**Kick-off: induction heating system with workstation**

Repair and assembly shops shrink-fit steel hubs, rings and housings, and many still warm them with torches. They want an induction heating system with its own workstation, which one operator can load and run without a flame. We expect to sell 25 a year at a middle price: cost matters, but uptime and safety matter more.

**Work**
- Steel parts up to 350 mm across and 20 kg, and a second family up to 140 mm across. Some hubs are blind.
- Heat to any set temperature from 150 to 300 °C, measured on the part, or for a set time. The heat then stops by itself, and the result shows across the shop.
- A 20 kg part must rise by 250 K within 4 minutes, cycle after cycle through a shift.
- The operator lifts parts over nothing higher than 1,050 mm.
- One fitter changes between the two families in half an hour with hand tools.

**Site**
- A bay of 5 x 2 m. The plant's hoist lifts 500 kg.
- Supply: 480 V, three phases, 60 Hz, on a 40 A circuit, through 1 inch conduit from above.
- Plant water: hard and not clean, up to 25 °C and 4 bar, on 1/2 NPT connections.
- Air up to 40 °C, with grinding dust.

**Safety**
- IEC 60204-1 applies. The supply disconnect sits 0.6 to 1.9 m above the floor, and the emergency stop 0.6 to 1.7 m.
- Nobody may be able to touch a live conductor while the system heats.

We have the usual means of an industrial equipment builder: machining, sheet metal, welding, painting, plastics working, coil winding and electronic assembly. Outside suppliers do castings, mouldings, extrusions, plating and heat treatment, and distributors supply catalogue components.

---

**How much power, and at what frequency**

A 20 kg part that rises by 250 K takes 20 × 480 × 250 = 2.4 MJ. Over 4 minutes that is 10 kW in the steel. If two thirds of the output reaches the part, I need 15 kW, so I choose 20 kW.

A mains-frequency heater with an iron yoke is simpler, but its yoke has to pass through the part, and some hubs are blind. A coil round the part takes them all. I drive it at 10 to 25 kHz.

One coil for both families would save a changeover. A 350 mm part needs a large bore, and mine is 412 mm inside the turns. A 140 mm part in it would stand 136 mm from the copper on every side and couple badly. So there are two coils: five turns with a 412 mm bore, and four turns with a 172 mm bore, which leaves the small part 16 mm.

**Four separate units**

The complete system comes to about 520 kg dry, more than the hoist lifts. I split it into a power cabinet, a coil table, a control pedestal and a cooling unit. The cabinet is the heaviest, at an estimated 335 kg, and has four M12 lifting points.

Controls on the cabinet door alone would put the operator about 2.9 m along the row from the large coil. The pedestal brings them to 1.7 m and carries the light tower. The cooling unit stands in front of it. Meters, power knob and timer stay on the cabinet.

**From the mains to 350 A**

Rectified 480 V gives a 650 V link. Two IGBT half-bridges make 0.9 × 650 = 585 V of it at the working frequency. A ferrite transformer of 20 to 2 turns brings that to 58 V, and 58 V × 350 A is 20 kW. Its core leg is 60 × 90 mm, so the flux density at 10 kHz is 650 / (4 × 10,000 × 20 × 0.0054) = 0.15 T. Taps at 18, 20, 23 and 26 turns match other loads.

Two 16 µF capacitors in series make 8 µF. I estimate the large coil and its leads at 19.5 µH, which resonates at 12.7 kHz. The coil then sees 2π × 12,700 × 19.5 µH × 350 A, about 550 V. That voltage governs everything outside the cabinet. The output tongues are 6 × 100 mm copper with 3 mm of glass epoxy between them, under a laminate shroud, up to the output blocks.

The leads must bend, so each is a 35 mm² copper rope inside a water hose. At 12.7 kHz the current keeps to the rope's outer 0.6 mm, about 14 mm², and at 25 A/mm² or more it needs that water. Each end is a 37° flare joint, which seals the water and carries the current, so one nut makes both connections.

**Water that may touch live copper**

Plant water straight through the coil would save a tank and a pump. But this water would leak current between the poles, and its dirt would block passages as small as 2.5 mm. I use a closed loop of distilled water with a plate exchanger. The pump gives 25 L/min, so even 10 kW of losses would warm the water by only about 6 K. The coil branch gets 8 L/min, and a third of the 20 kW would warm that by about 12 K. The tank is welded from 2 mm stainless sheet and holds 55 litres. The pump hangs 140 mm out from its side, so a foot with holes for floor anchors reaches 170 mm out on the same side.

Four branches feed the coil output, the capacitors with the transformer secondary, the copper chill plate under the semiconductors, and an air cooler. Orifices in the last three keep enough pressure for the long coil branch. A bypass valve at the top of a riser keeps water moving past the output blocks and lets their air out. The riser's two tubes are glass epoxy, so its head isn't live. The water between the copper ends of each tube, 658 mm long and 12 mm across, has about 1.2 MΩ at 50 µS/cm.

Vents would bring grinding dust onto the 650 V bars. The cabinet is closed instead, and a fan drives its own air over the water-cooled core.

**A table beside a strong field**

A steel frame is cheaper, but I estimate that the large coil would put 1.4 kW or more into it, against 80 W in aluminium. So the frame is welded 6061 tube, with top cross rails only at the ends, because rails between them would close a tight ring round a coil. Table top and coil boxes are glass polyester with brass screws. The cabinet's panel round the output is aluminium for the same reason.

The part stands on cordierite rests over 20 mm of ceramic fibre board, which shields the box floor. The opening in each box top is 6 mm smaller in radius than the turns, so a part going in meets the board before the copper. For 25 kg at mid-span, a 300 mm wide strip of the 12 mm top, over 420 mm between rails, sees 250 × 420 / 4 / 7,200 = 3.6 MPa.

A glass-fibre arm carries the thermocouple plug 690 mm from its swivel, which is the distance to the large coil's centre. The 2.5 m lead reaches the small coil, or the arm's post moves, with longer cables, to the other end of the table.

**Making 25 a year**

No sheet-metal press tool or plastics mould pays at this number. The cabinet's shell, back and roof are 2.5 mm steel, laser cut, bent where needed and welded. Frames are sawn tube, insulating boards are routed, and terminals and valve parts are turned or milled. The large coil needs 5 × π × 0.424 = 6.7 m of tube before its tails, more than one length. I wind two identical halves on a mandrel, braze them together and dip the coil in epoxy. The small coil is one piece.

I buy the pump, exchanger, valves other than the bypass, hoses, switchgear, semiconductors, capacitors and instruments. The four circuit boards are our own.

The cabinet is welded and painted first. Switchgear plate, inverter, choke and transformer deck are built on the bench and go in through the 708 × 1,304 mm door opening. The output, pipes and most of the wiring follow. The table, pedestal and cooling unit are built separately. Then the leads, hoses and cables are laid, the cabinet door is hung, and the system is pressure tested and tuned.

**Check against the brief**

- Part sizes: met. Openings of 400 and 160 mm leave 25 and 10 mm a side.
- 20 kg part: met for static load. The 3.6 MPa from 25 kg is small beside the 100 MPa and more that the laminate bears in bending, which leaves room for the box and coil too.
- 250 K in 4 minutes: to be tested. I expect about 3 minutes if two thirds of the power reaches the part.
- Repeated cycles through a shift: to be tested.
- Stop at any set temperature or by time: missed in part. The timer sets the time, but the controller holds one stored temperature for each coil, and neither panel has a dial to change it. The pedestal needs a keypad display that sets the controller anywhere from 150 to 300 °C. Accuracy is to be tested. The tower shows the result.
- Lift height: met, 924 mm over the large box.
- Changeover in half an hour: to be tested. The fitter shuts two valves, takes the leads out of their cleats, rolls back the boots of the coil joints, moves two flare nuts and changes a transformer tap inside the cabinet. The trial must include the screwed covers called for below. The coil selector only calls up time and temperature; nothing proves which coil is connected. A switch at each coil's terminals must block the heat unless the selector agrees.
- Bay: met, about 4.4 x 1.7 m with the probe arm swung out.
- Hoist: to be confirmed by weighing the cabinet.
- Supply: 24 kW / (√3 × 480 V) is 29 A, so about 30 A on the 40 A circuit; to be measured. The roof takes the 1 inch conduit.
- Plant water: connections met at 1/2 NPT; cooling with 25 °C water and the 4 bar pressure to be tested. Hard water can scale the brazed exchanger, which doesn't open for cleaning, so a descaling interval has to be worked out from the plant's water analysis.
- Dust and 40 °C air: to be tested.
- Control heights: met, disconnect at 1,208 mm and emergency stop at 1,393 mm. But the operator reaches the stop across the cooling unit, from over half a metre away. That unit must move aside, within the bay, to leave the stop in easy reach.
- IEC 60204-1: missed on the reach of the emergency stop, as shown above, and on touch protection, the door lock and the link's discharge, as shown below; the rest to be tested.
- No live conductor within touch: missed, since the standard doesn't accept a coating alone. The lead joints have boots, but the output blocks have only epoxy on their outer faces, and so do the turns where the coil boxes are open. The small coil's plug also relies on its coating, and a hand can roll the boots back. Lead joints, blocks and plug need screwed insulating covers, the boxes panels over their open sides, and the turns a heat-proof liner, to be tested beside parts at 300 °C.
- Price: not costed.

Four more weak spots need a cure. The disconnect doesn't lock the cabinet door, which needs a trapped-key lock that opens only with the disconnect off. An interlock drops the power, but the 500 µF link takes 28 s to fall to 50 V through 22 kΩ, so fuses and inverter have guards of their own. A relay that closes as the power drops must put 2 kΩ across the link. With capacitors 10% over their rating and the 750 V peak of a mains 10% high, that takes 0.00055 × 2,000 × ln(750 / 60) = 2.8 s to 60 V, where IEC 60204-1 allows 5 s. The leakage monitor watches the output, but not the 58 V secondary, which needs a second monitor, tried together with the first. And the leads cross the floor behind the pedestal, where an acetal bridge and spacer hold them off its steel foot. They need a ramped insulating cover against feet and dropped parts.

The model that follows has none of these changes yet. Each holds up its release, the keypad for the brief's sake and the rest for safety.

design.py (build123d, millimetres) builds the pieces and their assembly, and ends with product, the parts list, where each made piece names the folder of its shop programs. Its other words: bodies: what moves as one, the first standing still; joins: how the copies of a body hold; joints: a tree, each at 0 in the pose drawn; stops: copies that meet at the end of a range; loops: pins that close a linkage; order: each copy with the way it comes from, and how far; show: about six seconds of the product at work; carries: the load of its use; yearly: how many are made in a year; spec: the ratings, loads, sizes and flows of such a product; drives: what moves each axis; tools: tool points with their payload; harnesses: wires and cables with their ends, holds and runs, cut to length; fills: oil, gas, sand, potting or vacuum in a vessel, not drawn. Part 1 of 11:

FILE: design.py
"""Water-cooled induction heating system, 20 kW at 10 to 25 kHz: power cabinet, coil table, control pedestal and cooling unit."""

from collections import defaultdict, namedtuple
from contextlib import contextmanager
from functools import cache, partial
from itertools import groupby
from math import acos, asin, atan, cos, degrees, hypot, radians, sin, tan

from build123d import *


# ---------------------------------------------------------------- where the four units stand
CABINET_AT = Location((0, 0, 0))  # each origin is the unit's front left corner, on the floor
TABLE_AT = Location((-2945, -514, 0), (0, 0, 4))
PEDESTAL_AT = Location((-850, -93, 0), (0, 0, -3))
COOLER_AT = Location((-605, -714, 0), (0, 0, -2))

# ---------------------------------------------------------------- standard sizes
PITCH = {3: 0.5, 4: 0.7, 5: 0.8, 6: 1.0, 8: 1.25, 10: 1.5, 12: 1.75}
CLEAR = {3: 3.4, 4: 4.5, 5: 5.5, 6: 6.6, 8: 9, 10: 11, 12: 13}
HEX_AF = {3: 5.5, 4: 7, 5: 8, 6: 10, 8: 13, 10: 16, 12: 18}
NUT_H = {3: 2.4, 4: 3.2, 5: 4.7, 6: 5.2, 8: 6.8, 10: 8.4, 12: 10.8}
BOLT_HEAD_H = {5: 3.5, 6: 4, 8: 5.3, 10: 6.4, 12: 7.5}
CAP_HEAD_D = {4: 7, 5: 8.5, 6: 10, 8: 13}
PAN_HEAD = {3: (5.6, 2.4), 4: (8, 3.1), 5: (9.5, 3.7), 6: (12, 4.6)}
KEY_AF = {4: 3, 5: 4, 6: 5, 8: 6}
Pipe = namedtuple("Pipe", "name d pitch grip bore body")  # NPT pipe threads, ASME B1.20.1
# made ports are tapped parallel, as pipe couplings are, and their taper fittings go in with thread sealant
NPT_14, NPT_12 = Pipe("0.25 in", 13.7, 1.411, 10, 8, 19), Pipe("0.5 in", 21.3, 1.814, 14, 14, 28)
NPT_34, NPT_1 = Pipe("0.75 in", 26.7, 1.814, 14, 19, 34), Pipe("1 in", 33.4, 2.209, 17, 24, 42)
Hose = namedtuple("Hose", "bore d grade material", defaults=("textile braid, 10 bar", "rubber EPDM"))
NON_CONDUCTIVE = "non-conductive carbon-free furnace grade, 6 kV/mm, textile braid, 10 bar"  # for all that end on live copper
BRANCH_HOSE, JUMPER_HOSE, LEAD_HOSE = Hose(10, 17, NON_CONDUCTIVE), Hose(10, 20, NON_CONDUCTIVE), Hose(14, 22, NON_CONDUCTIVE)
LOOP_HOSE, PLANT_HOSE, DRAIN_HOSE, FILL_HOSE = Hose(13, 20), Hose(13, 22), Hose(25, 35), Hose(25, 35)
GAUGE_TUBE, SUCTION_HOSE = Hose(4, 6, "ether polyurethane for push-in fittings, 10 bar", "TPU"), Hose(25, 35, "wire helix for suction, bends to radius 75")
PUSH_IN_D, PUSH_IN_L, PUSH_IN_STOP = 12, 26, 10  # a collet grips the tube, and an O-ring seals it
OLIVE = (10.1, 12, 6)  # bore, diameter and length; brazed on a tube's end, it is the bead behind which a hose is clipped
ANCHOR_HOLE = CLEAR[10]  # for floor anchors
BARB_L, BARB_HEX, CLIP_W, CLIP_T = 26, 8, 9, 0.8
ORIFICE_D, ORIFICE_L = 2.5, 3  # 4 L/min at 1.9 bar
DEVICE_HOLE, LAMP_HOLE = 22.3, 16.2  # IEC 60947-5-1
RAIL_W, RAIL_H, RAIL_SEAT, RAIL_GAP, RAIL_END = 35, 7.5, 5.5, 0.2, 7  # top-hat rail, IEC 60715
DUCT_W, DUCT_T, DUCT_SLOT, DUCT_PITCH, DUCT_SILL, DUCT_BEAD, DUCT_END, WIRE_LEVEL = 40, 1.5, 6, 12.5, 6, 0.5, 25, 22
MOUNT_W, MOUNT_H, CLIP_FOOT = 28, 5, 8
Rail = namedtuple("Rail", "x y long")  # its middle on a plate
Cable = namedtuple("Cable", "kind d")
PROBE_CABLE, PUMP_CABLE, LINK_CABLE = Cable("2x0.75 red silicone cable", 7.5), Cable("4x1 600 V cable", 7.5), Cable("12x0.75 cable", 10.2)
SWITCH_CABLE, INTERLOCK_CABLE, TRAFO_CABLE = Cable("2x0.75 cable", 6), Cable("4x0.5 cable", 6), Cable("5x1.5 600 V cable", 10)
DOOR_CABLE, SENSE_CABLE, FLOAT_CABLE = Cable("4x0.25 screened cable", 5.3), Cable("2x0.25 screened cable", 4.5), Cable("2x0.75 rubber cable", 7.5)
TABLE_CABLE, FRAME_CABLE, COUPLE_CABLE = Cable("4x0.75 red silicone cable", 7.5), Cable("2x0.75 white silicone cable", 7.5), Cable("2x0.22 screened twisted KX thermocouple extension cable", 4)
TIE_PITCH = 215  # from mount to mount
RING_LUG_T, WELD_FLANGE, STUD_HOLE = 1.2, (9, 1), 9.5  # the hole clears the flange of a weld stud
WIDE_WASHER = (6.4, 18, 1.6)  # ISO 7093 M6
CLINCH_GRIP, CLINCH_RIBS_L, CLINCH_NUT_HOLE = 0.04, 2, 5.5  # the ribs of a clinch stud or nut are so much wider than its hole
BAR_WASHER = {6: (6.4, 14, 1.5), 8: (8.4, 18, 2), 10: (10.5, 23, 2.5)}  # bore, diameter and thickness, DIN 6796
BOARD_T, BOARD_LIFT, BOARD_INSET, BOARD_CORNER, STANDOFF_TAP, STANDOFF_STUD = 1.6, 10, 6, 2, 8, 6
Plug = namedtuple("Plug", "nets at turn")  # a connector of a board: its nets from pin 1, the middle of its pads, and degrees about z

# ---------------------------------------------------------------- cabinet body
CAB_W, CAB_D, CAB_H, WALL, FLOOR_T = 1020, 610, 1525, 2.5, 4
SKID_H, SKID_W, SKID_T, MID_SKID_Y = 100, 50, 5, 250
FLOOR_Z, ROOF_Z = SKID_H + FLOOR_T, CAB_H - WALL
DOOR_X, DOOR_Z, DOOR_W, DOOR_H, DOOR_T, DOOR_DEEP, DOOR_Y = 612, 826, 758, 1354, 2, 19, -22
OPEN_W, OPEN_H = DOOR_W - 50, DOOR_H - 50
LIP_H, LIP_T, GASKET_W, GASKET_T = 12, 3, 15, 12
HINGE_X, HINGE_Y, HINGE_D, HINGE_L, HINGE_ZS = 222, -14, 14, 90, (246, 1392)
HINGE_REACH = DOOR_X - DOOR_W / 2 - HINGE_X
DOOR_SWING, DOOR_STAY_SLOT, DOOR_STAY_W, DOOR_STAY_T, DOOR_STAY_PLAY = 120, (160, 370), 22, 4, 0.3
DoorStay = namedtuple("DoorStay", "hinge on_door body_y seat")  # hinge and pivot on the door in plan, y of the pivot on the body, and the height of both
STAY_ANGLE, STAY_PIVOT, STAY_BUSH_D, STAY_COLLAR = (50, 40, 6), 25, 10, (16, 2)  # length, leg and wall; from its back to the pivot
CABINET_STAY = DoorStay(Vector(HINGE_X, HINGE_Y), Vector(345, DOOR_Y + DOOR_T + STAY_PIVOT), WALL + STAY_PIVOT, 190)
STIFFENER, STIFFENER_T, STIFFENER_X, STIFFENER_Z = (40, 16, 16), 1.5, 200, (220, 1050)  # crown, depth and brim
LATCH_X, LATCH_Z = 927, 835
CAM_REACH, CAM_W, CAM_T, CAM_CORNER, SPINDLE_SQ = 56, 24, 4, 10, 8
RAMP_LIP, RAMP_ANGLE = 0.5, 15
INTERLOCK_AT, INTERLOCK, INTERLOCK_SCREWS, INTERLOCK_TAB_T = (942, 1040), (25, 88, 10), [(0, -39), (0, 39)], 4
LIFT_BOSS, LIFT_INSET = (60, 15, 5), 38  # side, thickness and the relief for the shell's bend
LIFT_BOLTS = [(x, y) for x in (LIFT_INSET, CAB_W - LIFT_INSET) for y in (LIFT_INSET, CAB_D - LIFT_INSET)]
MAINS_X, MAINS_Y, MAINS_WAY = 131, 150, [(0, 0, 14), (0, 0, 32), (-55, 0, 78), (-112, 0, 60)]
SIDE_OPEN_Y, SIDE_OPEN_Z, SIDE_T, SIDE_LAP = (45, 565), (325, 1486), 3, 25
SIDE_X = CAB_W - WALL  # outer face of the side panel
SIDE_STUDS = [(y, 345 + 280 * k) for y in (SIDE_OPEN_Y[0] - 14, SIDE_OPEN_Y[1] + 14) for k in range(5)]
STRIP_X, GAUGE_ZS, GAUGE_D = 119, (865, 643), 62
SWITCH_Z, SWITCH_PLATE, SWITCH_PITCH = 754, (80, 137, 1.5), 66
ISOLATOR_X, ISOLATOR_Z, ISOLATOR_BASE = 110, 1208, ((-38, 66), (-75, 31), (0, 20))
ISOLATOR_SCREWS = [(x, y) for x in (-26, 54) for y in (-63, 19)]
PURGE_AT, EARTH_AT, DOOR_CLIP_AT, WARNING_AT, WARNING_PLATE = (114, 176), (170, 170), (105, 1447), (122, 1268), (156, 38)
CAUTION_AT, CAUTION_PLATE = (112, 1428), (120, 82)
FLOOR_GLANDS = {PUMP_CABLE: (100, 535), FLOAT_CABLE: (170, 540), LINK_CABLE: (100, 400)}
SIDE_GLAND = (215, 655)
BOND_STUD, DOOR_BOND_XS, DOOR_BOND_Z, DOOR_LOOP_Z = (82, 1495), (215, 300), 500, 1240
PANEL_BOND, CAN_BOND_Z = (945, 520, 860), 400  # x of the stud on the back, y of that on the side panel, and their height
LOOP_HOLES, GROMMET_HOLE, DRAIN_AT = [(150, 480), (210, 510)], 28, (880, 400)
DRAIN_SLEEVE_D, DRAIN_SLEEVE_X, DRAIN_Y, DRAIN_Z = 64, (1005, 1190), 373, 53

# ---------------------------------------------------------------- instrument plate, measured from its middle
PANEL_Z, PANEL_W, PANEL_H, PANEL_T, PANEL_LAP = 1270, 470, 390, 3, 16
PANEL_SCREWS = [(i * (PANEL_W / 2 - 8), j * (PANEL_H / 2 - 8)) for i in (-1, 0, 1) for j in (-1, 0, 1) if i or j]
METERS, METER_W, METER_H, METER_STUD = [(x, y) for x in (48, 165) for y in (119, 26)], 95, 42, 32
METER_POLES, TIMER_POLES, POT_POLES = [(x, 0, -42) for x in (-12, 12)], [(x, 0, -70) for x in (-12, -4, 4, 12)], [(x, 8, -23) for x in (-5, 0, 5)]
LED_X, LED_TOP, LED_PITCH, LED_HOLE = -150, 118, 12.7, 6.5
LEDS = [(LED_X, LED_TOP - LED_PITCH * k) for k in range(15) if k not in (2, 10)]
BUTTON_Y, BUTTON_XS = -153, [-190 + 118 * k for k in range(4)]
SELECTOR_AT, TIMER_AT, TIMER_CUT, POT_HOLE = (50, -65), (164, -72), 45.6, 10  # 48 x 48 instrument, IEC 61554
DISPLAY_BOARD, DISPLAY_AT = (80, 220), (-140, 29)
DISPLAY_PLUGS = {"J1": Plug("+24V GND LINK_A LINK_B", (-34, 85), 90),  # JST XH
                 "J2": Plug("POWER_METER GND AMPS_METER GND HERTZ_METER GND VOLTS_METER GND +24V GND TIMING TIME_UP", (34, 75), 90),
                 "J3": Plug("OFF GND CLEAR GND ON GND TIMED GND +5V SETTING GND", (34, -75), 90)}
METER_STUDS = [(x, y + s * METER_STUD) for x, y in METERS for s in (-1, 1)]
RATING_AT, RATING_PLATE, DOOR_TAG_AT, DOOR_TAG = (179, 173), (70, 27), (350, 660), (40, 19)

# ---------------------------------------------------------------- air cooler on the left wall
HOOD_DEEP, HOOD_W, HOOD_Y, HOOD_Z, HOOD_T, HOOD_FLANGE = 160, 380, 250, (700, 1520), 2, 22
HOOD_SCREWS = [(HOOD_Y + s * (HOOD_W / 2 + 12), z) for s in (-1, 1) for z in (740, 1110, 1480)]
FAN_Z, FAN_W, FAN_T, FAN_PITCH = 1380, 120, 38, 105
FAN_LEAD_Y, FAN_LEAD_HOLE = HOOD_Y + 110, 10
RADIATOR_Z, RADIATOR_W, RADIATOR_H, RADIATOR_T = 920, 240, 360, 60
RADIATOR_SCREWS = [(x, y) for x in (-105, 105) for y in (-155, 155)]
RADIATOR_PORTS = [(-45, -155), (45, -155)]

# ---------------------------------------------------------------- water in the cabinet
MANIFOLD_W, MANIFOLD_Z, MANIFOLD_YS, MANIFOLD_BORE = 40, (115, 545), (115, 205), 15
FLUSH_Z, MAIN_Z, BRANCH_ZS = 145, 210, (280, 350, 420, 490)
MANIFOLD_SCREWS, MANIFOLD_TAP, MANIFOLD_LID = [(-13, 245), (13, 455)], 12, 20  # the screws pass beside the bore
FLUSH_RISES = (37, 42)
HOSE_CLEAT, HOSE_SQUEEZE, HOSE_RISER_X, HOSE_CLEAT_ZS = (125, 20, 18), 0.5, 250, (605, 575)  # one half of a cleat
HOSE_BRACKET_W, HOSE_BRACKET_T, HOSE_BRACKET_XS, HOSE_ARM_T = 30, 4, (322, 346), 6
FLOW_SWITCH_L, FLOW_LEAD, WELL_Z, WATER_STAT_L = 60, (22, 0, 30), 248, 32
LEVER_L, LEVER_GRIP = 92, (30, 98)  # of the ball valves

# ---------------------------------------------------------------- mounting plates and inverter
PLATE_Y, PLATE_T, PLATE_INSET, BOSS_D = 577, 5, 20, 20  # thick enough for one diameter of M5 thread
BOSS_L = CAB_D - WALL - PLATE_Y - PLATE_T
LINE_PLATE, INVERTER_PLATE = ((30, 400), (520, 1460)), ((410, 990), (920, 1460))  # x and z from, to
BREAKER_SCREWS = [(x, y) for x in (-12.5, 12.5) for y in (-45, 45)]
BREAKER_H, BREAKER_XS, BREAKER_LEVEL, TAP_LEVEL, BREAKER_FOOT = 130, (-25, 0, 25), 35, 14, 10
FUSE_Z, FUSE_PITCH, FUSE_SPAN, FUSE_SEAT, FUSE_TAG_T, FUSE_SCREWS = 1020, 36, 80, 30, 2, [(-18, 0), (18, 0)]
FUSE_LUG_Z = FUSE_SEAT + FUSE_TAG_T + NUT_H[6]
LINE_RAILS = POWER_RAIL, SUPPLY_RAIL, PUMP_RAIL, FIELD_RAIL = Rail(125, 830, 100), Rail(304, 1310, 166), Rail(304, 905, 166), Rail(184, 635, 280)
SPINE_X, FIELD_DUCT_Z, FIELD_DUCT_L, CROSS_DUCT_ZS, CROSS_DUCT_END = 200, 705, 250, (815, 1000, 1195, 1420), 370
TIE_BAR, TIE_BAR_H, TIE_BAR_AT = (280, 12, 3), 16, (FIELD_RAIL.x, 554)
EARTH_BAR, EARTH_BAR_AT, EARTH_BAR_SCREW, EARTH_BAR_WAYS = (140, 15, 8), (ISOLATOR_X - 7, 1370), 63, [14 * (k - 3.5) for k in range(8)]
CHILL_X, CHILL_Z, CHILL_L, CHILL_H, CHILL_T, CHILL_WAY, POST_H = 605, 1080, 350, 160, 20, 25, 55
PRIMARY_PAIR_X = 580  # the primary leads are tied together, which keeps their loop small
CHILL_POSTS = [(x, y) for x in (-155, 155) for y in (-62, 62)]
RECTIFIER_X, IGBT_XS, MODULE_H, MODULE_PITCH = 500, (600, 690), 30.5, 28  # 62 mm modules
MODULE_SCREWS, THERMOSTAT_AT, THERMOSTAT_TAP = [(x, y) for x in (-24, 24) for y in (-46.5, 46.5)], (40, 62), 9
LINK_XS, LINK_D, LINK_H, LINK_PITCH = (835, 925), 76, 95, 32
DC_BAR_W, DC_BAR_T, DC_BAR_END, DC_LUG_X = 20, 3, 12, 562
BLOCKING_D, BLOCKING_AT = 60, (880, CHILL_Z - MODULE_PITCH - LINK_PITCH / 2)
CAN_PLATE, CAN_PLATE_SCREWS, NUT_HOLE = ((798, 962), (1002, 1156)), [(815, 1016), (945, 1016), (880, 1145)], 30  # x and z from, to
KEYHOLE_D, KEYHOLE_DROP, SLING_HOLE, PLATE_SLINGS = 15, 14, 22, [(x, 1436) for x in (545, 835)]
BLEEDER, BLEEDER_AT, BLEEDER_SCREWS, BLEEDER_TAG = (50, 16, 16), (880, 1205), [(-20, -11.5), (20, 11.5)], 35
CHILL_BOND, SENSING_X = (130, -66), 782
GUARD_SPACER = 75
Guard = namedtuple("Guard", "at size posts high")  # its middle, its size, the pitch of its four posts, and their height
FUSE_GUARD, INVERTER_GUARD = Guard((ISOLATOR_X, 1018), (138, 242), (120, 80), GUARD_SPACER), Guard((702, 1106), (570, 352), (524, 242), 2 * GUARD_SPACER)
GUARD_T, GUARD_GAP, GUARD_SLOT = 2, 1, 8  # the gap is to the plate; a slot passes one wire and no finger
LOGIC_BOARD, LOGIC_AT, GATE_BOARD, GATE_Z, COVER_LIFT = (220, 150), (690, 1375), (84, 76), 1220, 30
TRIMMER_AT, TRIMMER_HOLE = (86, -22), 11  # the current limit is set through the cover
LOGIC_PLUGS = {"J1": Plug("+24V GND SAFE HEAT LEVEL WATER MAIN READY", (-102, 48), -90),  # pluggable terminals 3.81
               "J2": Plug("FUSED GND LINK_A LINK_B", (88, 67), 180), "J3": Plug("FUSED TEMP", (-45, -67), 0), "J4": Plug("CURRENT GND SENSE GND", (88, -67), 0),
               "J5": Plug("+15V GND A_UPPER A_LOWER", (-88, -67), 0), "J6": Plug("+15V GND B_UPPER B_LOWER", (0, -67), 0)}
GATE_PLUGS = {"J1": Plug("+15V GND UPPER LOWER", (0, 30), 0), "J2": Plug("UPPER_G UPPER_E", (-20, -32), 0), "J3": Plug("LOWER_G LOWER_E", (20, -32), 0)}  # JST XH

# ---------------------------------------------------------------- choke, transformer and tuning capacitors
DECK_X, DECK_Y, DECK_Z, DECK_T, DECK_TUBE, DECK_RAIL_T = (310, 900), (50, 570), 510, 20, 40, 10
DECK_RAIL_XS = (DECK_X[0] + DECK_TUBE / 2, DECK_X[1] - DECK_TUBE / 2)
DECK_BOLTS = [(x, y) for x in DECK_RAIL_XS for y in (130, 490)]
DECK_SLINGS = [(375, 85), (375, 535), (835, 255), (835, 365)]  # for the hooks of a floor crane, whose jib reaches in by the door
Core = namedtuple("Core", "leg deep window_w window_h build")
FERRITE, IRON, FERRITE_SLICES = Core(60, 90, 76, 150, 20), Core(50, 80, 70, 140, 18), 3
LINK_AMPS, CHOKE_TURNS, CHOKE_STRIP = 37, 30, (8, 3)
PRIMARY_VOLTS, PRIMARY_AMPS, PRIMARY_TURNS, LOWEST_HZ = 585, 38, 20, 10000  # on two secondary turns; 0.15 T from the full 650 V
PRIMARY_TAPS = (18, PRIMARY_TURNS, 23, 26)  # they match coils of 0.17, 0.14, 0.11 and 0.08 ohm
TAP_BLOCK, TAP_PITCH, TAP_EAR_T, TAP_SCREWS = (66, 44, 36), 16, 4, [(-40, 0), (40, 0)]
FORMER_T, FORMER_PLAY, CLAMP_W, CLAMP_T, TIE_ROD_L = 3, 1, 60, 20, 320
TRANSFORMER_X, TRANSFORMER_RODS = 470, (-115, 145)
CHOKE_AT, CHOKE_RODS, CHOKE_FOOT, CHOKE_BAR_T, CHOKE_SLING = (700, 420), (-115, 115), (260, 160, 10), 10, 62
CHOKE_BOLTS = [(x, y) for x in (-115, 115) for y in (-65, 65)]
CONTROL_TRAFO_AT, CONTROL_TRAFO_BOLTS = (450, 480), [(x, y) for x in (-60, 60) for y in (-60, 60)]
CT_AT, CT_SCREWS, CT_W, CT_WINDOW_Z = (538, 460), [(-42, 0), (42, 0)], 66, 45
BUS_H, BUS_T, BUS_SPREAD, BUS_HOLE = 100, 3, 72, 25
TRACE_D, TRACE_WALL, TRACE_BEND, TRACE_REACH, TRACE_PITCH, TRACE_X, TRACE_RISE = 10, 1, 25, 66, 30, 680, 90  # the secondary's tube
CAN_X, CAN_SIZE, CAN_STUD, CAN_STUD_L, CAN_FOOT, CAN_PORT = 750, (170, 130, 260), 35, 35, 97, 45
CAN_EARTH_AT, CAN_EARTH_TAP, CAN_EARTH_BOSS = (-45, 65), 13, 4  # the earthing boss on each end of the case
CAN_OFF = BUS_SPREAD + BUS_T + CAN_STUD_L + CAN_SIZE[1] / 2
SECONDARY_BAR_X, LEAK_TAP = (615, CAN_X - 12), (885, -38)

# ---------------------------------------------------------------- output port, riser and clamp head
OUT_Y, OUT_Z, RISER_X, POLE_GAP, TONGUE_T, TONGUE_X, LAP_X, JOG_X = 310, 645, 1076, 3, 6, 945, 968, 915
BLOCK_W, BLOCK_T, BLOCK_Z = 35, 20, (567, 727)
POLE_OFF = POLE_GAP / 2 + TONGUE_T + BLOCK_T / 2
STUB_D, STUB_X, STUB_Z, SOCKET, WATER_WAY = 10, 975, 587, 12, 10
BRAZE_GAP, RISER_SOCKET, RISER_SEAT, STUB_SOCKET, STUB_BORE = 0.1, 16.25, 25, 8, 8
LAP_HOLE, LAP_SLEEVE_D, LAP_COLLAR, LAP_RING_T, INSULATOR_RIM = 12.3, 12, (25, 4), 7, 6
LAP_BOLTS, LAP_T = [Vector(LAP_X, 0, s * BUS_HOLE) for s in (-1, 1)], POLE_GAP + 2 * (TONGUE_T + BUS_T)
PORT_W, PORT_Z, PORT_T = 130, (565, 715), 12
SHROUD, SHROUD_SLOT, STUB_HOLE = (64, 146, 40), (15.4, 116, 6.5), 12.5  # width, height and reach; width, height and corner of the slot for the tongues
POLE_COVER_WALL, POLE_COVER_CORNER, BOOT_LAP, SLEEVE_SLIT, SLEEVE_GRIP = 6, 3.5, 6, 1, 0.3
PORT_BOLTS = [(s * 53, z) for s in (-1, 1) for z in (580, 640, 700)]
RISER_D, RISER_WALL, SLEEVE_D, SLEEVE_Z, TIE_ZS = 16, 2, 60, (768, 1332), (796, 931, 1016, 1161, 1259)
BRACKET_W, BRACKET_T, BRACKET_END, BRACKET_BOLT, BRACKET_ZS = 90, 25, 42, 37.5, (984, 1210)
JAW_Z, JAW_W, JAW_STEP, JAW_DROP, JAW_BRIDGE, JAW_WAY = 1335, 25, 50, 46, 50, 37
JAW_H, CARRIER_W, CARRIER_H, CARRIER_SCREWS, CARRIER_TAP = 108, 30, 120, (55, 95), 14
CARRIER_BORE = (11, 15)
CARRIER_X = RISER_X + JAW_STEP + JAW_W / 2
TEE_Z, TEE_L, TEE_W = 1402, 36, 22
VALVE_W, VALVE_BELOW, VALVE_ABOVE = 32, 60, 85
CHEEK_W, CHEEK_T, CHEEK_Z, CHEEK_SCREWS, CHEEK_HOLE_ZS, CHEEK_HOLE = 40, 6, (-68, 93), [(0, -52), (0, 77)], (13, 38), 6
VALVE_X = CARRIER_X + CARRIER_W + TEE_L + VALVE_W / 2
SEAT_DROP, VALVE_LIFT, VALVE_THREAD_L, SPINDLE_TOP, T_HANDLE_L = 12, 3.5, 30, 130, 80
SEAT_D, CHEEK_TAP, HANDLE_BORE, HANDLE_HUB, HANDLE_PIN, HANDLE_PIN_DROP = 6, 5.2, 8, 16, 3, 9
KEEPER_PIN_X, KEEPER_PIN_Z, WAIST_D = 6, 76, 8.8  # a pin in the spindle's waist keeps it from being wound out
SPINDLE_BORE, SPINDLE_SEAL = 9, (6.5, 1.5)  # O-ring, bore and cord
ROPE_D, NOSE_D, NOSE_L, TERMINAL_BORE, BARB_GROOVES = 8, 10.5, 26, 7, (8, 14)  # 35 mm2 rope
FLARE_D, FLARE_PITCH, FLARE_ANGLE, FLARE_CONE, FLARE_L, FLARE_THREAD_Z = 19.05, 1.588, 37, (11, 16), 17, (2.5, 12)  # 37 degree flare 3/4-16, SAE J514
FLARE_NUT_AF, FLARE_NUT_Z, FLARE_NUT_CORE, FLARE_NUT_BORE, FLARE_NUT_TAP = 22, (3, 25), 17.5, 14.25, 12
NIPPLE_SOCKET, NIPPLE_BORE, COLLAR_D, COLLAR_Z, LEAD_HOSE_Z, BOOT_D = 14, 9, 17, 21, 27, 29  # heights count from the port's face

# ---------------------------------------------------------------- table
TABLE_L, TABLE_W, TABLE_H, TOP_T = 1980, 500, 790, 12
FRAME_TUBE, LEG_TUBE, TUBE_WALL = 40, 50, 3
FRAME_Z = TABLE_H - TOP_T - FRAME_TUBE
LEG_XS, LEG_YS = (640, TABLE_L - LEG_TUBE / 2), (LEG_TUBE / 2, TABLE_W - LEG_TUBE / 2)
CROSS_XS = (FRAME_TUBE / 2, TABLE_L - FRAME_TUBE / 2)  # at the ends only: rails between them would close a tight ring round a coil
PAD, LOW_RAIL_Z = (150, 130, 10), 135
PAD_ANCHOR = (-55, 45)
BRACE_FOOT_Z, BRACE_TOP_X, BRACE_SPREAD, BRACE_TIE_Z, BRACE_TIE_D, BRACE_TIE_WALL = 55, 30, 42, 590, 25, 2
TOP_SCREWS = [(90 + 450 * k, y) for k in range(5) for y in (FRAME_TUBE / 2, TABLE_W - FRAME_TUBE / 2)]
HOT_PLATE, HOT_PLATE_XS = (270, 42), (704, 1636)
JBOX, JBOX_Y, JBOX_Z, JBOX_PLATE, JBOX_SCREW = (190, 100, 130), 475, 215, (230, 106, 5), 70
JBOX_TAG_AT = (28, 75)
FRAME_STAT, FRAME_STAT_Z, FRAME_STAT_EAR, FRAME_STAT_STUDS = (36, 70, 36), 622, 4, [(0, -45), (0, 45)]
LEAD_CLEAT_XS, LEAD_CLEAT_Z, LEAD_SAG_Z = (1100, 1700), FRAME_Z + 15, 600
LEAD_PITCH, LEAD_OFF = 23, 80  # tied side by side and so far from the pedestal's steel foot, the leads warm it by under 12 K
LEAD_SPACER, LEAD_SPACER_X, LEAD_SPACER_BOLT_Z = (20, 112, 40), -200, 31
CROSSING_X, CROSSING_TURN, CROSSING_RISE = 140, 110, 45  # where, at what angle and how high the leads cross the foot
LEAD_BRIDGE, LEAD_BRIDGE_SCREW, LEAD_BRIDGE_EAR = (20, 58, 62), 41, (50, 6)

# ---------------------------------------------------------------- coils and their boxes
CoilBox = namedtuple("CoilBox", "x y long deep high board hole radius turns pitch stays")  # the stays, in degrees from the tails, leave the open front free
LARGE, SMALL = CoilBox(702, 285, 636, 490, 134, 12, 400, 212, 5, 18, (36, 108, 252, 324)), CoilBox(1366, 318, 424, 305, 132, 20, 160, 92, 4, 13, (40, 115, 190))
COIL_TUBE, COIL_WALL, COIL_BEND, FLANGE_L = 12, 1.5, 36, 127
COIL_GRIP, COUPLING = 20, (12.3, 14, 16)  # straight for the bender's clamp; bore, diameter and length
STAY_W, STAY_T, STAY_GAP, COIL_STUD_L = 30, 12, 4, 20
WORK_REST, REST_RADIUS, REST_PITCH = (140, 25, 12), 115, 60
HEARTH_T, HEARTH_GAP = 20, 3  # the gap is to the coil
TAIL_CLAMP, CLAMP_GAP = (30, 20), 0.5  # length and width of one half; what its screw draws shut
TAIL_CLAMP_X = SMALL.long / 2 - SMALL.board - TAIL_CLAMP[0] / 2
TAIL_CLAMP_SCREWS = [(TAIL_CLAMP_X, s * 13) for s in (-1, 1)]
TURN_SPACER, TURN_SPACER_AT = (COIL_TUBE, 40, SMALL.pitch - COIL_TUBE), 315  # in degrees from the tails
TERMINAL_W, TERMINAL_BOARD_T, TERMINAL_COVER_T, TERMINAL_SCREWS, COVER_BOLT_Z, TAIL_SLOT, LUG_CHANNEL = 124, 15, 35, (-50, 50), 44, 14, (25.6, 6.5)
LUG, LUG_END, LUG_TOP, LUG_PORT, SADDLE_D, SADDLE_DEEP, COIL_STUD_THREAD, EDGE_TAP = 25, 20, 10, 8, 10, 2, 12, 20
LARGE_TAIL = LARGE.deep / 2 + TERMINAL_BOARD_T + STUB_SOCKET
SMALL_TAIL, SMALL_TURN, SMALL_END, SMALL_BEND, SMALL_SLEEVE_D = 420, 62, 165, 80, 70
FISHTAIL_D, FISHTAIL_L, FISHTAIL_EDGE, FISHTAIL_TONGUE = 80, 30, 4, (50, 20)
HOLD_DOWNS = {LARGE: [(x, y) for x in (-275, 380) for y in (-130, 130)], SMALL: [(-160, -100), (160, -100), (-160, 100), (160, 100)]}

# ---------------------------------------------------------------- probe arm
PROBE_POST, PROBE_HEAD_X, PROBE_HEAD_W, PROBE_HEAD_Z = 40, (-150, 35), 70, (885, 940)
SWIVEL_X, SWIVEL_D, SWIVEL_DEEP, PIVOT_Z, SWIVEL_TONGUE, SWING = 12, 20, 45, 1026, 10, 60
PROBE_BLOCK, SLOT_END, ROD_RISE, ARM_TILT, ARM_CLEAR = (120, 45, 50), 26, 24, 3, 25
ROD_D, ROD_X, BALL_D = 20, (-185, 770), 48
HEAD_EDGE = Vector(SWIVEL_X - PROBE_HEAD_X[0], PIVOT_Z - PROBE_HEAD_Z[1])  # the arm lifts until the rod's tail lies on this edge
ARM_LIFT = round(degrees(asin(HEAD_EDGE.Y / HEAD_EDGE.length) + asin((ROD_RISE - ROD_D / 2) / HEAD_EDGE.length)) - ARM_TILT, 1)
TRANSMITTER_X, TRANSMITTER_L, POST_BOLTS, HEAD_SCREWS = -85, 95, [(y, z) for y in (-11, 11) for z in (-10, 10)], [(-30, -10), (-12, 10)]
STOP_RADIUS, STOP_PIN, STOP_PIN_L, STOP_PIN_DEEP = 22, 10, 35, 22  # the stops bear 100 N on the knob
HEAD_TAP, HEAD_BORE, PIVOT_SLEEVE_D, PIVOT_SLEEVE_L, PIVOT_SLEEVE_HOLE, FRICTION_WASHER = 18, (11, 15), 12, 18, 12.1, (6.4, 12, 0.5)
GROOVE_D, GROOVE_W, TONGUE_DROP, PIVOT_HOLE, ROD_HOLE, ROD_SCREW, KNOB_TAP = 16, 6.2, 30, 6.1, 20.25, 40, 18
SENSOR_Z, SENSOR_D, SENSOR_L, SENSOR_GAP, FLAG_D, FLAG_DEEP = 905, 12, 35, 0.8, 10, 5

# ---------------------------------------------------------------- pedestal and control box
BOX_W, BOX_H, BOX_D, BOX_Z, BOX_T, BOX_INSET, BOX_DOOR_DEEP, BOX_MOUTH = 510, 510, 215, 1490, 2, 8, 18, 8
BOX_FLANGE_W, BOX_FLANGE_H, BOX_BOLT, CROSS_BAR = 432, 38, 180, (432, 50, 8)
BOX_IN = BOX_W / 2 - BOX_INSET  # half the body's width and height
POST_Y, POST_TOP = BOX_D + CROSS_BAR[2] + LEG_TUBE / 2, 1770
SPINE_Y, REAR_FOOT_X, STRUT_RISE = (-130, 500), (-305, 305), 165
FRONT_FOOT_X = (-230, 150)  # longer on the side to which the door opens
FOOT_ANCHOR = 35  # from the ends of each foot to the anchors that hold it to the floor
BOX_HINGE_OFF, BOX_BOND, BOX_BOND_Z = 203, 55, 110
STAY_PAD, STAY_PAD_SCREWS = (120, 40, 15), [(-50, 0), (50, 0)]
BOX_STAY = DoorStay(Vector(-HINGE_REACH - BOX_W / 2, BOX_DOOR_DEEP), Vector(-160, BOX_T + STAY_PIVOT), 40, BOX_T - BOX_IN + STAY_PAD[2])
BOX_LATCH_X, BOX_LATCH_OFF, BOX_LATCH_HOLE = 228, 188, 12.2
KEEPER, KEEPER_Y = (10, 40, 3), 20
GRID_XS, GRID_YS = [-40 + 64 * k for k in range(4)], [95 - 64 * k for k in range(4)]
SIGN, SIGN_AT, CARD, CARD_AT = (250, 184), (-133, 164), (170, 94), (142, -129)
TOWER_AT, TOWER_D, TOWER_FOOT, TOWER_BODY, TOWER_LENS, TOWER_CAP, TOWER_PCD, TOWER_ROD = (425, 75), 57, 77, 86, 51, 17, 54, 5
POST_CLIP_ZS, LINK_CLIP_ZS = (300, 1000), (420, 1050)
BOX_GLANDS, GLAND_HOLE, BOX_PLATE, BOX_PLATE_Y = {TABLE_CABLE: (-55, -205), LINK_CABLE: (55, -205)}, 20.5, 440, BOX_D - BOX_T - BOSS_L
BOX_RAILS = PLC_RAIL, DOOR_RAIL, LINK_RAIL = Rail(0, 95, 166), Rail(-90, -70, 166), Rail(55, -70, 100)
BOX_SPINE_X, BOX_DUCT_YS, BOX_DUCT_L, BOX_LOOP = -170, (0, 185), 250, (-165, -160)
CONDUIT, FERRULE_D, FERRULE_L, CONDUIT_Y, CONDUIT_CLIP = Hose(20, 26), 30, 65, POST_Y + 70, 26
CONDUIT_Z, CONDUIT_LEAN = LEG_TUBE + 2 + FERRULE_D / 2, 15
CONDUIT_SCREW = Vector(-10, CONDUIT_Y - CONDUIT_CLIP, LEG_TUBE)
CONDUIT_TOP = [Vector(146, -66, 1651), Vector(38, -72, 1340)]

# ---------------------------------------------------------------- cooling unit
TANK_W, TANK_D, TANK_H, TANK_T = 270, 325, 805, 2
LEFT_SEAM, RIGHT_SEAM = 200, 275
FILLER_AT, FILLER_D, FILLER_BORE, FILLER_PITCH, FLOAT_AT = (90, 190), 50, 42, 2, (35, 295)
STAND_DEEP, STAND_Y, STAND_Z, STAND_T = 55, (15, 290), (340, 803), 3
PUMP_TAG, PUMP_TAG_Z = (40, 94), 540
SPANNER_SLOT, SPANNER_SLOT_Y = 30, (28, 277)  # under the filter's bolts
FILTER_X, FILTER_Z, FILTER_D, FILTER_Y, SADDLE_YS = -28, 832, 50, (5, 285), (50, 240)
PUMP_X, PUMP_Y, MOTOR_D, MOTOR_Z, ADAPTER_D, ADAPTER_Z, CASING_Z = -140, 110, 156, (325, 690), 186, 265, 212
MOTOR_BOLTS = [(y, z) for y in (-62, 62) for z in (440, 516)]  # NEMA 56 foot
MOTOR_BOX_Z = (520, 600)
OUTLET_Z, SUCTION_Z, TANK_DRAIN_AT, BULB_AT = 240, 60, (122, 45), (235, 130)
SUCTION_Y = 270
REAR_PORTS, PLANT_X, PLANT_Z = {"return": (130, 190), "fill": (50, 45), "siphon": (110, 135)}, 95, 253
SOCKET_PROUD, SOCKET_PLAY = 5, 0.1  # the sockets of the through pipe stand out of the walls, and are welded from outside
TANK_FOOT, TANK_FOOT_Y, TANK_ANCHORS = (170, 50, 70), 318, (-60, -145)  # reach, width and height
SIGHT_AT, SIGHT_GLASS, SIGHT_PITCH = (205, 650), (35, 165, 17), 127
EXCHANGER_AT, EXCHANGER, EXCHANGER_PORTS, EXCHANGER_EAR = (70, 505), (111, 310, 78), (25, 125), 168
REGULATOR_Y, REGULATOR_OUT, THROUGH_D, THROUGH_WALL = 26, 26, 25, 2.5
STRAINER_AT, STRAINER_TILT, STRAINER_CLAMP, HANGER_SCREW = (352, 28, 648), 18, 22, 20
HOSE_TIE_AT = Location((412, 199, 327), (0, 0, 110)) * Rotation(-17, 0, 0)  # the two hoses run along its z, side by side along its x

# ---------------------------------------------------------------- materials and looks
STEEL, SHEET, GALVANISED, STAINLESS = "mild steel S235", "steel DC01", "galvanised steel DX51D", "stainless steel 304"
ALUMINIUM, ALU_SHEET, COPPER, BRASS, GPO = "aluminium 6061-T6", "aluminium 5052-H32", "copper ETP", "brass C360", "GPO-3 laminate"
WET_BRASS = "brass CW617N"
GREEN, RED_BOARD, BROWN_BOARD, TAN_BOARD, RED_EPOXY = "#9cba98 paint", "#cf4a44 plastic", "#b45a4c plastic", "#c89e70 plastic", "#a82c1a paint"
YELLOW, ORANGE, SLEEVE_GREEN, OLD_BRASS = "#e0b41e plastic", "#dc5a3c plastic", "#1f6e50 plastic", "#85735c paint"
BLACK, WHITE, GREY, LIGHT_GREY = "black plastic", "white plastic", "grey plastic", "light grey plastic"
HINGE_GREEN = "#8fa08c paint"

RIGHT, BACK, UP = Vector(1, 0, 0), Vector(0, 1, 0), Vector(0, 0, 1)
LEFT, FRONT, DOWN = -RIGHT, -BACK, -UP
ON_BASE = (Align.CENTER, Align.CENTER, Align.MIN)
CUT = Mode.SUBTRACT


# ================================================================ features
def spot(at=(0, 0, 0), way=UP, x=None):
    """A place whose z axis points along way; on an upright face y is up."""
    way = Vector(way).normalized()
    if x is None:
        x = RIGHT if abs(way.Z) > 0.999 else UP.cross(way)
    return Location(Plane(Vector(at), Vector(x), way))


def block(x, y, z, mode=Mode.ADD):
    """A box; each size is (from, to), or a width about the origin."""
    spans = [sorted(s) if isinstance(s, tuple) else (-s / 2, s / 2) for s in (x, y, z)]
    with Locations(tuple(s[0] for s in spans)):
        Box(*(s[1] - s[0] for s in spans), align=Align.MIN, mode=mode)


def boss(d, places, way, length, mode=Mode.ADD):
    with Locations(*[spot(p, way) for p in places]):
        Cylinder(d / 2, length, align=ON_BASE, mode=mode)


def drill(d, places, way, depth):
    boss(d, places, way, depth, CUT)


def socket(d, place, way, depth):
    """A blind hole that ends in the point of a 118 degree drill."""
    drill(d, [place], way, depth)
    with Locations(spot(Vector(place) + way * depth, way)):
        Cone(d / 2, 0, 0.3 * d, align=ON_BASE, mode=CUT)


def disc(d, z0, z1, mode=Mode.ADD):
    boss(d, [(0, 0, z0)], UP, z1 - z0, mode)


def countersink(m, places, out, depth):
    """Holes for ISO 10642 screws in the face that looks along out."""
    with Locations(*[spot(p, out) for p in places]):
        CounterSinkHole(CLEAR[m] / 2, 1.12 * m, depth, 90)


def hexagon(af, z0, z1, mode=Mode.ADD):
    with BuildSketch(Plane.XY.offset(z0)) as outline:
        RegularPolygon(af / 2, 6, major_radius=False)
    extrude(outline.sketch, z1 - z0, mode=mode)


def slab(w, h, r, z0, z1, at=(0, 0), mode=Mode.ADD):
    with BuildSketch(Plane.XY.offset(z0)) as outline:
        with Locations(at):
            RectangleRounded(w, h, r)
    extrude(outline.sketch, z1 - z0, mode=mode)


def window(w, h, r, at, way, depth):
    with BuildSketch(Plane(spot(at, way))) as outline:
        RectangleRounded(w, h, r)
    extrude(outline.sketch, depth, dir=way, mode=CUT)


def turned(profile, mode=Mode.ADD):
    """The profile, as (radius, z), revolved about z."""
    with BuildSketch(Plane.XZ) as half:
        Polygon(*profile, align=None)
    revolve(half.sketch, Axis.Z, mode=mode)


def folded(line, t, plane, start, end):
    """Sheet of thickness t, left of the line, with inside bend radii of t; it runs square to the plane from start to end."""
    near = [Vector(p) for p in line]
    ways = [(b - a).normalized() for a, b in zip(near, near[1:])]
    sides = [UP.cross(w) for w in ways]
    far = [p + (a + b) * (t / (1 + a.dot(b))) for p, a, b in zip(near, sides[:1] + sides, sides + sides[-1:])]
    with BuildSketch(plane.offset(start)) as section:
        Polygon(*near, *far[::-1], align=None)
        for k in range(1, len(near) - 1):
            inner, outer = (far[k], near[k]) if ways[k - 1].cross(ways[k]).Z > 0 else (near[k], far[k])
            for corner, radius in ((inner, t), (outer, 2 * t)):
                fillet(section.vertices().sort_by_distance(corner)[0], radius)
    extrude(section.sketch, end - start, dir=plane.z_dir)


def pan(w, h, deep, t):
    """A door: its face is z = 0, and its four edges are folded back."""
    for plane, across, along in ((Plane.XZ, w, h), (Plane.YZ, h, w)):
        folded([(across / 2, -deep), (across / 2, 0), (-across / 2, 0), (-across / 2, -deep)], t, plane, 2 * t - along / 2, along / 2 - 2 * t)
    for s in (-1, 1):
        block((s * w / 2, s * (w / 2 - t)), h - 2 * t - 0.5, (-deep, -3 * t))
        block(w - 2 * t - 0.5, (s * h / 2, s * (h / 2 - t)), (-deep, -3 * t))


def square_tube(size, length, at=Location()):
    with BuildSketch(Plane(at)) as section:
        RectangleRounded(size, size, 1.5 * TUBE_WALL)
        RectangleRounded(size - 2 * TUBE_WALL, size - 2 * TUBE_WALL, 0.5 * TUBE_WALL, mode=CUT)
    extrude(section.sketch, length)


def route(points, radius=400, straight=0):
    """Straights and arcs along the points; a bend is tighter than radius only where the corners leave no room."""
    p = [Vector(v) for v in points]
    ways = [(b - a).normalized() for a, b in zip(p, p[1:])]
    halves = [0, *(tan(radians(a.get_angle(b)) / 2) for a, b in zip(ways, ways[1:])), 0]
    room = [((p[k + 1] - p[k]).length - 1 - straight * (k in (0, len(ways) - 1))) / max(halves[k] + halves[k + 1], 1e-6) for k in range(len(ways))]
    edges, here = [], p[0]
    for k in range(1, len(p) - 1):
        if halves[k] > 1e-5:
            r = min(radius, room[k - 1], room[k])
            start, end = p[k] - ways[k - 1] * (r * halves[k]), p[k] + ways[k] * (r * halves[k])
            edges += [Edge.make_line(here, start), Edge.make_tangent_arc(start, ways[k - 1], end)]
            here = end
    return [*edges, Edge.make_line(here, p[-1])]


def piped(edges, d, bore=0):
    with BuildSketch(Plane(edges[0] @ 0, z_dir=edges[0] % 0)) as section:
        Circle(d / 2)
        if bore:
            Circle(bore / 2, mode=CUT)
    sweep(section.sketch, Wire(edges))


def polar(r, angle, z=0):
    return Vector(r * cos(radians(angle)), r * sin(radians(angle)), z)


def corners(w, h, inset=0, at=(0, 0)):
    return [(at[0] + i * (w / 2 - inset), at[1] + j * (h / 2 - inset)) for i in (-1, 1) for j in (-1, 1)]


def level(points, z, at=(0, 0)):
    return [(at[0] + x, at[1] + y, z) for x, y in points]


def span(pair):
    return pair[1] - pair[0]


def middle(pair):
    return (pair[0] + pair[1]) / 2


# ================================================================ the list of pieces
PIECES, MAKERS = {}, {}


def made(name, material, finish, **words):
    def enter(maker):
        PIECES[name] = {"folder": maker.__name__.removeprefix("make_"), "material": material, "finish": finish, **words}
        MAKERS[name] = cache(maker)
        return MAKERS[name]
    return enter


def bought(name, sold_as, material, finish, grams=None, **words):
    def enter(maker):
        PIECES[name] = {"bought": sold_as, "material": material, "finish": finish, **({"grams": grams} if grams else {}), **words}
        return MAKERS.setdefault(name, cache(maker))
    return enter


def stocked(name, sold_as, material, finish, maker, *sizes, **words):
    """One size of a family of bought parts."""
    bought(name, sold_as, material, finish, **words)(partial(maker, *sizes))
    return name


def thread(d, places, way, length, male=False, pitch=None):
    return [{"male": male, "d": d, "pitch": pitch or PITCH[d], "from": list(Vector(p)), "to": list(Vector(p) + way * length)} for p in places]


def port(size, places, way):
    return thread(size.d, places, way, size.grip + 1, pitch=size.pitch)


def spigot(size, at=(0, 0, 0), way=DOWN):
    return thread(size.d, [at], way, size.grip, True, size.pitch)


# ================================================================ standard parts
def make_screw(standard, m, length):
    with BuildPart() as screw:
        turned([(0, 0), (0, -length), (0.4 * m, -length), (m / 2, 0.1 * m - length), (m / 2, 0)])
        if standard == "ISO4017":
            hexagon(HEX_AF[m], 0, BOLT_HEAD_H[m])
        elif standard == "ISO4762":
            disc(CAP_HEAD_D[m], 0, m)
            hexagon(KEY_AF[m], 0.45 * m, m, CUT)
        elif standard == "ISO7045":
            d, h = PAN_HEAD[m]
            turned([(0, 0), (d / 2, 0), (d / 2, 0.45 * h), (0.3 * d, h), (0, h)])
            block(m, 0.2 * m, (h / 2, h), CUT)
            block(0.2 * m, m, (h / 2, h), CUT)
        elif standard == "ISO10642":
            turned([(0, 0), (0, -0.62 * m), (m / 2, -0.62 * m), (1.12 * m, 0)])
            hexagon(KEY_AF[m] - 1, -0.4 * m, 0, CUT)
        elif standard == "ISO4026":
            hexagon(m / 2, -0.4 * m, 0, CUT)
    return screw.part


def make_nut(d, af, high):
    with BuildPart() as nut:
        hexagon(af, 0, high)
        disc(d, 0, high, CUT)
    return nut.part

@bought("Lock nut M6", "ISO7040 M6", "steel", "zinc steel")
def make_lock_nut():
    with BuildPart() as nut:
        hexagon(HEX_AF[6], 0, NUT_H[6])
        turned([(0, NUT_H[6]), (4.7, NUT_H[6]), (4, 7), (0, 7)])
        disc(6, 0, 7, CUT)
    return nut.part


@bought("Clinch nut M4", "self-clinching nut M4 for 2 mm sheet", "steel", "zinc steel", threads=thread(4, [(0, 0, -1.4)], UP, 4.4))
def make_clinch_nut():
    with BuildPart() as nut:
        disc(8, 0, 3)
        disc(CLINCH_NUT_HOLE + CLINCH_GRIP, -1.4, 0)
        Hole(2)
    return nut.part


@bought("Cap nut M4", "DIN1587 M4", "PA6-GF30", BLACK)
def make_cap_nut():
    with BuildPart() as nut:  # it covers the end of a live stud
        hexagon(HEX_AF[4], 0, NUT_H[4])
        disc(6.6, 0, 8)
        fillet(nut.edges().sort_by(Axis.Z)[-1], 3.1)
        disc(4, 0, 4.8, CUT)
    return nut.part


def make_clinch_stud(m, length):
    with BuildPart() as stud:
        disc(m, 0, length)
        disc(m + CLINCH_GRIP, 0, CLINCH_RIBS_L)
    return stud.part


def make_ring(bore, d, high):
    with BuildPart() as ring:
        disc(d, 0, high)
        if bore:
            disc(bore, 0, high, CUT)
    return ring.part


def make_weld_stud(m, length):
    with BuildPart() as stud:
        disc(m, 0, length)
        chamfer(stud.edges().sort_by(Axis.Z)[-1], 0.1 * m)
        disc(WELD_FLANGE[0], 0, WELD_FLANGE[1])
    return stud.part


def make_spring_pin(d, length):
    with BuildPart() as pin:
        disc(d, 0, length)
        chamfer(pin.edges().filter_by(GeomType.CIRCLE), 0.5)
        disc(0.6 * d, 0, length, CUT)
        block(0.7, (-d, 0), (0, length), CUT)
    return pin.part


def make_o_ring(bore, cord):
    with BuildPart() as ring:
        Torus((bore + cord) / 2, cord / 2)
    return ring.part


def standoff(high):
    threads = thread(3, [(0, 0, high)], DOWN, STANDOFF_TAP) + thread(3, [(0, 0, 0)], DOWN, STANDOFF_STUD, True)
    return stocked(f"Standoff M3x{high}", f"hexagon standoff M3 x {high}, male and female", "brass", "nickel", make_standoff, high, threads=threads)


def make_standoff(high):
    with BuildPart() as post:
        hexagon(HEX_AF[3], 0, high)
        disc(3, high - STANDOFF_TAP, high, CUT)
        disc(3, -STANDOFF_STUD, 0)
    return post.part


def make_blank_plate(w, h):
    with BuildPart() as plate:
        slab(w, h, min(h / 12, 8), 0, 1)
    return plate.part


def make_hose_clip(d):
    with BuildPart() as clip:
        disc(d + 2 * CLIP_T, 0, CLIP_W)
        boss(6, [(-7, d / 2 + 3, CLIP_W / 2)], RIGHT, 14)
        disc(d, 0, CLIP_W, CUT)
    return clip.part


def make_cable_tie(d, tail):
    with BuildPart() as tie:
        disc(d + 3, -4, 4)
        block((d / 2, d / 2 + 8), 8, 10)
        if tail:
            block((d / 2, d / 2 + tail), 1.5, 8)
        disc(d, -5, 5, CUT)
    return tie.part


def make_hose_tie(d, pitch):
    with BuildPart() as tie:  # round two hoses that lie side by side along x
        with BuildSketch():
            SlotCenterToCenter(pitch, d + 3)
            with Locations((0, -d / 2 - 4)):
                Rectangle(8, 7)
            SlotCenterToCenter(pitch, d, mode=CUT)
        extrude(amount=4.5, both=True)
    return tie.part


def make_pipe_clip(d, reach):
    """A band round the pipe, on a foot that takes one screw; the pipe runs along y, reach from the screw."""
    with BuildPart() as clip:
        block((-CLIP_FOOT, reach), 14, (0, 2))
        boss(d + 4, [(reach, -7, d / 2 + 2)], BACK, 14)
        drill(d, [(reach, -7, d / 2 + 2)], BACK, 14)
        disc(CLEAR[5], 0, 2, CUT)
    return clip.part


def make_cable_gland(cable):
    with BuildPart() as gland:
        turned([(0, -10), (10, -10), (10, 16), (8, 20), (0, 20)])
        hexagon(24, 0, 4)
        hexagon(24, 7, 14)
        disc(cable, -10, 20, CUT)
    return gland.part


def make_grommet(bore, hole, sheet):
    with BuildPart() as grommet:
        disc(hole, -sheet, 0)
        disc(hole + 4, 0, 3)
        disc(hole + 2.5, -sheet - 3, -sheet)
        disc(bore, -sheet - 3, 3, CUT)
    return grommet.part


# ---------------------------------------------------------------- pipe fittings: the male thread points to -z from the seat at z = 0
def make_hose_tail(size, bore, angled, orifice):
    rise = size.body / 2 + 5
    with BuildPart() as tail:
        disc(size.d, -size.grip, 0)
        if angled:
            slab(size.body, size.body, 4, 0, rise + size.body / 2)
            boss(bore, [(0, 0, rise)], RIGHT, size.body / 2 + BARB_L)
            drill(bore - 3, [(0, 0, rise)], RIGHT, size.body / 2 + BARB_L)
            disc(min(bore - 2, size.bore), -size.grip, rise + bore / 2, CUT)
        else:
            hexagon(size.body - 2, 0, BARB_HEX)
            disc(bore, BARB_HEX, BARB_HEX + BARB_L)
            disc(bore - 3, BARB_HEX, BARB_HEX + BARB_L, CUT)
            disc(min(bore - 3, size.bore), -size.grip, BARB_HEX, CUT)
        if orifice:
            disc(bore, 0, ORIFICE_L)
            disc(ORIFICE_D, 0, ORIFICE_L, CUT)
    return tail.part


def push_in(places, way):
    boss(PUSH_IN_D, places, way, PUSH_IN_L)
    drill(GAUGE_TUBE.d, [Vector(p) + way * PUSH_IN_STOP for p in places], way, PUSH_IN_L)


@bought("Push-in fitting", "push-in fitting 1/4 NPT for 6 mm tube, brass", "brass", "nickel", threads=spigot(NPT_14))
def make_push_in_fitting():
    with BuildPart() as fitting:
        disc(NPT_14.d, -NPT_14.grip, 0)
        hexagon(NPT_14.body - 2, 0, BARB_HEX)
        push_in([(0, 0, 0)], UP)
        disc(GAUGE_TUBE.bore, -NPT_14.grip, PUSH_IN_L, CUT)
    return fitting.part


@bought("Olive", "brass olive for 10 mm tube", "brass", "brass")
def make_olive():
    bore, d, long = OLIVE
    with BuildPart() as olive:
        turned([(bore / 2, 0), (bore / 2 + 0.3, 0), (d / 2, long / 3), (d / 2, 2 * long / 3), (bore / 2 + 0.3, long), (bore / 2, long)])
    return olive.part


def make_straight_fitting(size, length, kind):
    with BuildPart() as fitting:
        disc(size.d, -size.grip, length)
        hexagon(size.body, length - size.grip - 4, length)
        if kind != "Extension":
            hexagon(size.body, 0, 12)
            disc(size.body + (2 if kind == "Union" else 10), 12, length - size.grip - 4)
        if kind == "Union":
            hexagon(size.body + 10, length / 2 - 11, length / 2 + 5)
        if kind == "Check valve":
            boss(size.body - 2, [(0, 0, length / 2)], RIGHT, 0.85 * size.body)
        if kind == "Strainer":
            slant = (RIGHT * 1.2 + UP).normalized()
            boss(size.body + 8, [(0, 0, 0.4 * length)], slant, 70)
            boss(size.body + 12, [UP * 0.4 * length + slant * 70], slant, 12)
            boss(size.body / 2, [UP * 0.4 * length + slant * 82], slant, 10)
        disc(size.bore, -size.grip, length, CUT)
        disc(size.d, length - size.grip - 1, length, CUT)
    return fitting.part


def make_elbow(size):
    arm = size.body
    with BuildPart() as elbow:
        piped(route([(0, 0, -size.grip), (0, 0, arm), (arm + 6, 0, arm)], 0.6 * arm), size.d, size.bore)
        boss(size.body + 2, [(arm + 6, 0, arm)], LEFT, size.grip + 3)
        drill(size.bore, [(arm + 6, 0, arm)], LEFT, size.grip + 3)
        drill(size.d, [(arm + 6, 0, arm)], LEFT, size.grip + 1)
    return elbow.part


def make_pipe_plug(size):
    with BuildPart() as plug:
        disc(size.d, -size.grip, 0)
        hexagon(0.45 * size.d, -size.grip / 2, 0, CUT)
    return plug.part


def valve_length(size):
    return 2 * size.body + 6
